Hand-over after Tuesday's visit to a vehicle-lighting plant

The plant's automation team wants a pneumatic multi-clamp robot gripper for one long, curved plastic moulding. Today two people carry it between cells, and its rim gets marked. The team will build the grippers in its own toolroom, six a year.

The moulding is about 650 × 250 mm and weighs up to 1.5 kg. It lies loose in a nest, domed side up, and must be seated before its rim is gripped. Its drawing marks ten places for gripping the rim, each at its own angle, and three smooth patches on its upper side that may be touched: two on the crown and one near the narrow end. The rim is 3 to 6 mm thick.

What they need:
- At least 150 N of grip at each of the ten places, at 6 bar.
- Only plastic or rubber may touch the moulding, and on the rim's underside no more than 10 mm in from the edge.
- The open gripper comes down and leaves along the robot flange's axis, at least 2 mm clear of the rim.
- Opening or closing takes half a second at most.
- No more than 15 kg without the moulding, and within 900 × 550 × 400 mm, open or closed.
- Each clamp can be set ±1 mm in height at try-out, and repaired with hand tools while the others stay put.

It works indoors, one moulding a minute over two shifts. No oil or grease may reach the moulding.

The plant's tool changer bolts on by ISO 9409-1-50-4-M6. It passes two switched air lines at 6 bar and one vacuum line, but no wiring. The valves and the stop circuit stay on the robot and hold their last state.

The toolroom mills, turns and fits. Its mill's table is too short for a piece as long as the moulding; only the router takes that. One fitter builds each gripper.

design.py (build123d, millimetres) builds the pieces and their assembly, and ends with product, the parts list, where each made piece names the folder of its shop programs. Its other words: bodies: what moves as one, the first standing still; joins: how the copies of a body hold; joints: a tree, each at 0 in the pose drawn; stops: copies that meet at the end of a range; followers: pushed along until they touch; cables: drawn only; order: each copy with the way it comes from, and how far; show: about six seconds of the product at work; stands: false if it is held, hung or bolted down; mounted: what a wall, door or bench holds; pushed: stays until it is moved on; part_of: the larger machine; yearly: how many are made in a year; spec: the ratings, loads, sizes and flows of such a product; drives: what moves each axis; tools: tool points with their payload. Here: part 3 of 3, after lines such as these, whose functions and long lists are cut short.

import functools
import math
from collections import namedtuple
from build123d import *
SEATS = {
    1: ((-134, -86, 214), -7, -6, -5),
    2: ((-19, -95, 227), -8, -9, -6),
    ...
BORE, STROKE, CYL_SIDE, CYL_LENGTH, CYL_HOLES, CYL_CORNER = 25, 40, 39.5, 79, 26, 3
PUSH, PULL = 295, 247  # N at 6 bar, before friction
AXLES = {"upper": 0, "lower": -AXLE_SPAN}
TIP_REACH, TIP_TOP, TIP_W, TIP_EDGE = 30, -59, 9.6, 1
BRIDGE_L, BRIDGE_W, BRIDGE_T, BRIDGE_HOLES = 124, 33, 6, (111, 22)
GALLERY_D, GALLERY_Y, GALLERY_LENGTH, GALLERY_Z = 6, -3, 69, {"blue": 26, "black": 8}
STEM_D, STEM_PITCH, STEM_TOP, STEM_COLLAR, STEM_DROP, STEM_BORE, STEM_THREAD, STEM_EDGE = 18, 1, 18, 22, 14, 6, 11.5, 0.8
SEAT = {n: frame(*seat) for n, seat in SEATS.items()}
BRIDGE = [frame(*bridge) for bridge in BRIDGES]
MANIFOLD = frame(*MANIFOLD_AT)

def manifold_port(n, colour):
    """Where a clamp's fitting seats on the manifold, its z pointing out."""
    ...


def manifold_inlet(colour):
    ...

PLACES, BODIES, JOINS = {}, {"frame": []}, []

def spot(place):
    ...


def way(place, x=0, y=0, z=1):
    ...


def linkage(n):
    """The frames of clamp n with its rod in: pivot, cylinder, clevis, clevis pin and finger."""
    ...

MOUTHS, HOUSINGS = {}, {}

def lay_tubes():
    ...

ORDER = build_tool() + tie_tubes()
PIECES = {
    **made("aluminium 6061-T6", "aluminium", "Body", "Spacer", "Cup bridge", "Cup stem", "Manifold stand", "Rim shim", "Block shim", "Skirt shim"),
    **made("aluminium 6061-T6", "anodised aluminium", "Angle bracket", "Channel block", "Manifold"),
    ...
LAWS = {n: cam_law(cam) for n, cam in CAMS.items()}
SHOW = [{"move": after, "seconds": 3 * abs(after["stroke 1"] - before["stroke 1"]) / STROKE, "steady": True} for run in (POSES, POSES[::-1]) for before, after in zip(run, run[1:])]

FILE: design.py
TURN_PLAY = 0.5  # degrees that the rollers' play adds to each end of rock and swing
RANGES = {n: [[min(angles) - TURN_PLAY, max(angles) + TURN_PLAY] for angles in list(zip(*law))[1:]] for n, law in LAWS.items()}
LINKS = {n: linkage(n) for n in SEATS}
PIN_AXIS = {n: way(SEAT[n], 1, 0, 0) for n in SEATS}

product = {
    "name": "Pneumatic multi-clamp robot gripper",
    "yearly": 6,
    "part_of": "industrial robot",
    "stands": False,
    "mounted": ["Changer plate-1"],
    "pieces": PIECES,
    "bodies": BODIES,
    "joins": JOINS,
    "joints": [joint for n, (pivot, cylinder, clevis, pin, finger) in LINKS.items() for joint in (
        {"name": f"rock {n}", "type": "hinge", "on": "frame", "moves": f"cylinder {n}", "at": spot(pivot), "axis": PIN_AXIS[n], "range": RANGES[n][0]},
        {"name": f"stroke {n}", "type": "slide", "on": f"cylinder {n}", "moves": f"rod {n}", "at": spot(clevis), "axis": way(cylinder, z=-1), "range": [0, STROKE]},
        {"name": f"swing {n}", "type": "hinge", "on": f"rod {n}", "moves": f"finger {n}", "at": spot(pin), "axis": PIN_AXIS[n], "range": RANGES[n][1]},
        *[{"name": f"{level} roll {n}", "type": "hinge", "on": f"finger {n}", "moves": f"{level} rollers {n}", "at": spot(finger * Pos(Z=z)), "axis": PIN_AXIS[n]} for level, z in AXLES.items()])],
    # Each of a finger's four rollers runs in a closed slot: the cranked ones set the cylinder's rock, the straight ones the finger's swing.
    "followers": [{"joint": f"{joint} {n}", "between": [BODIES[f"{level} rollers {n}"][cheek], *HOUSINGS[n]], "pushed": True}
                  for n in SEATS for cheek in (0, 1) for joint, level in (("rock", "lower"), ("swing", "upper"))],
    "stops": [{"joint": f"stroke {n}", "at": at, "between": [f"Cylinder rod-{n}", f"Cylinder {end} cover-{n}"]} for n in SEATS for at, end in ((0, "rear"), (STROKE, "front"))],
    "drives": [{"joint": f"stroke {n}", "by": [f"Cylinder barrel-{n}", f"Cylinder rod-{n}"], "rated": PULL, "peak": PUSH, "speed": 150} for n in SEATS],
    "tools": [{"on": f"Finger tip-{n}", "at": spot(LINKS[n][4] * Pos(0, TIP_REACH - 2 * TIP_EDGE, TIP_TOP)), "payload_kg": 1.5} for n in SEATS],
    "cables": lay_tubes(),
    "order": ORDER,
    "show": SHOW,
    "spec": {
        "grams": 11650,
        "flows": [
            *[{"of": "air", "bar": 6, "in": spot(MANIFOLD * manifold_inlet(colour)), "out": spot(MANIFOLD * manifold_port(8, colour)), "bore": 2} for colour in GALLERY_Z],
            # the cup stems carry 0.8 bar of vacuum, not of pressure
            *[{"of": "air", "bar": 0.8, "in": spot(bridge * Pos(Z=-BRIDGE_T - STEM_DROP)), "out": spot(bridge * Pos(Z=STEM_TOP)), "bore": 4} for bridge in BRIDGE]],
    },
}
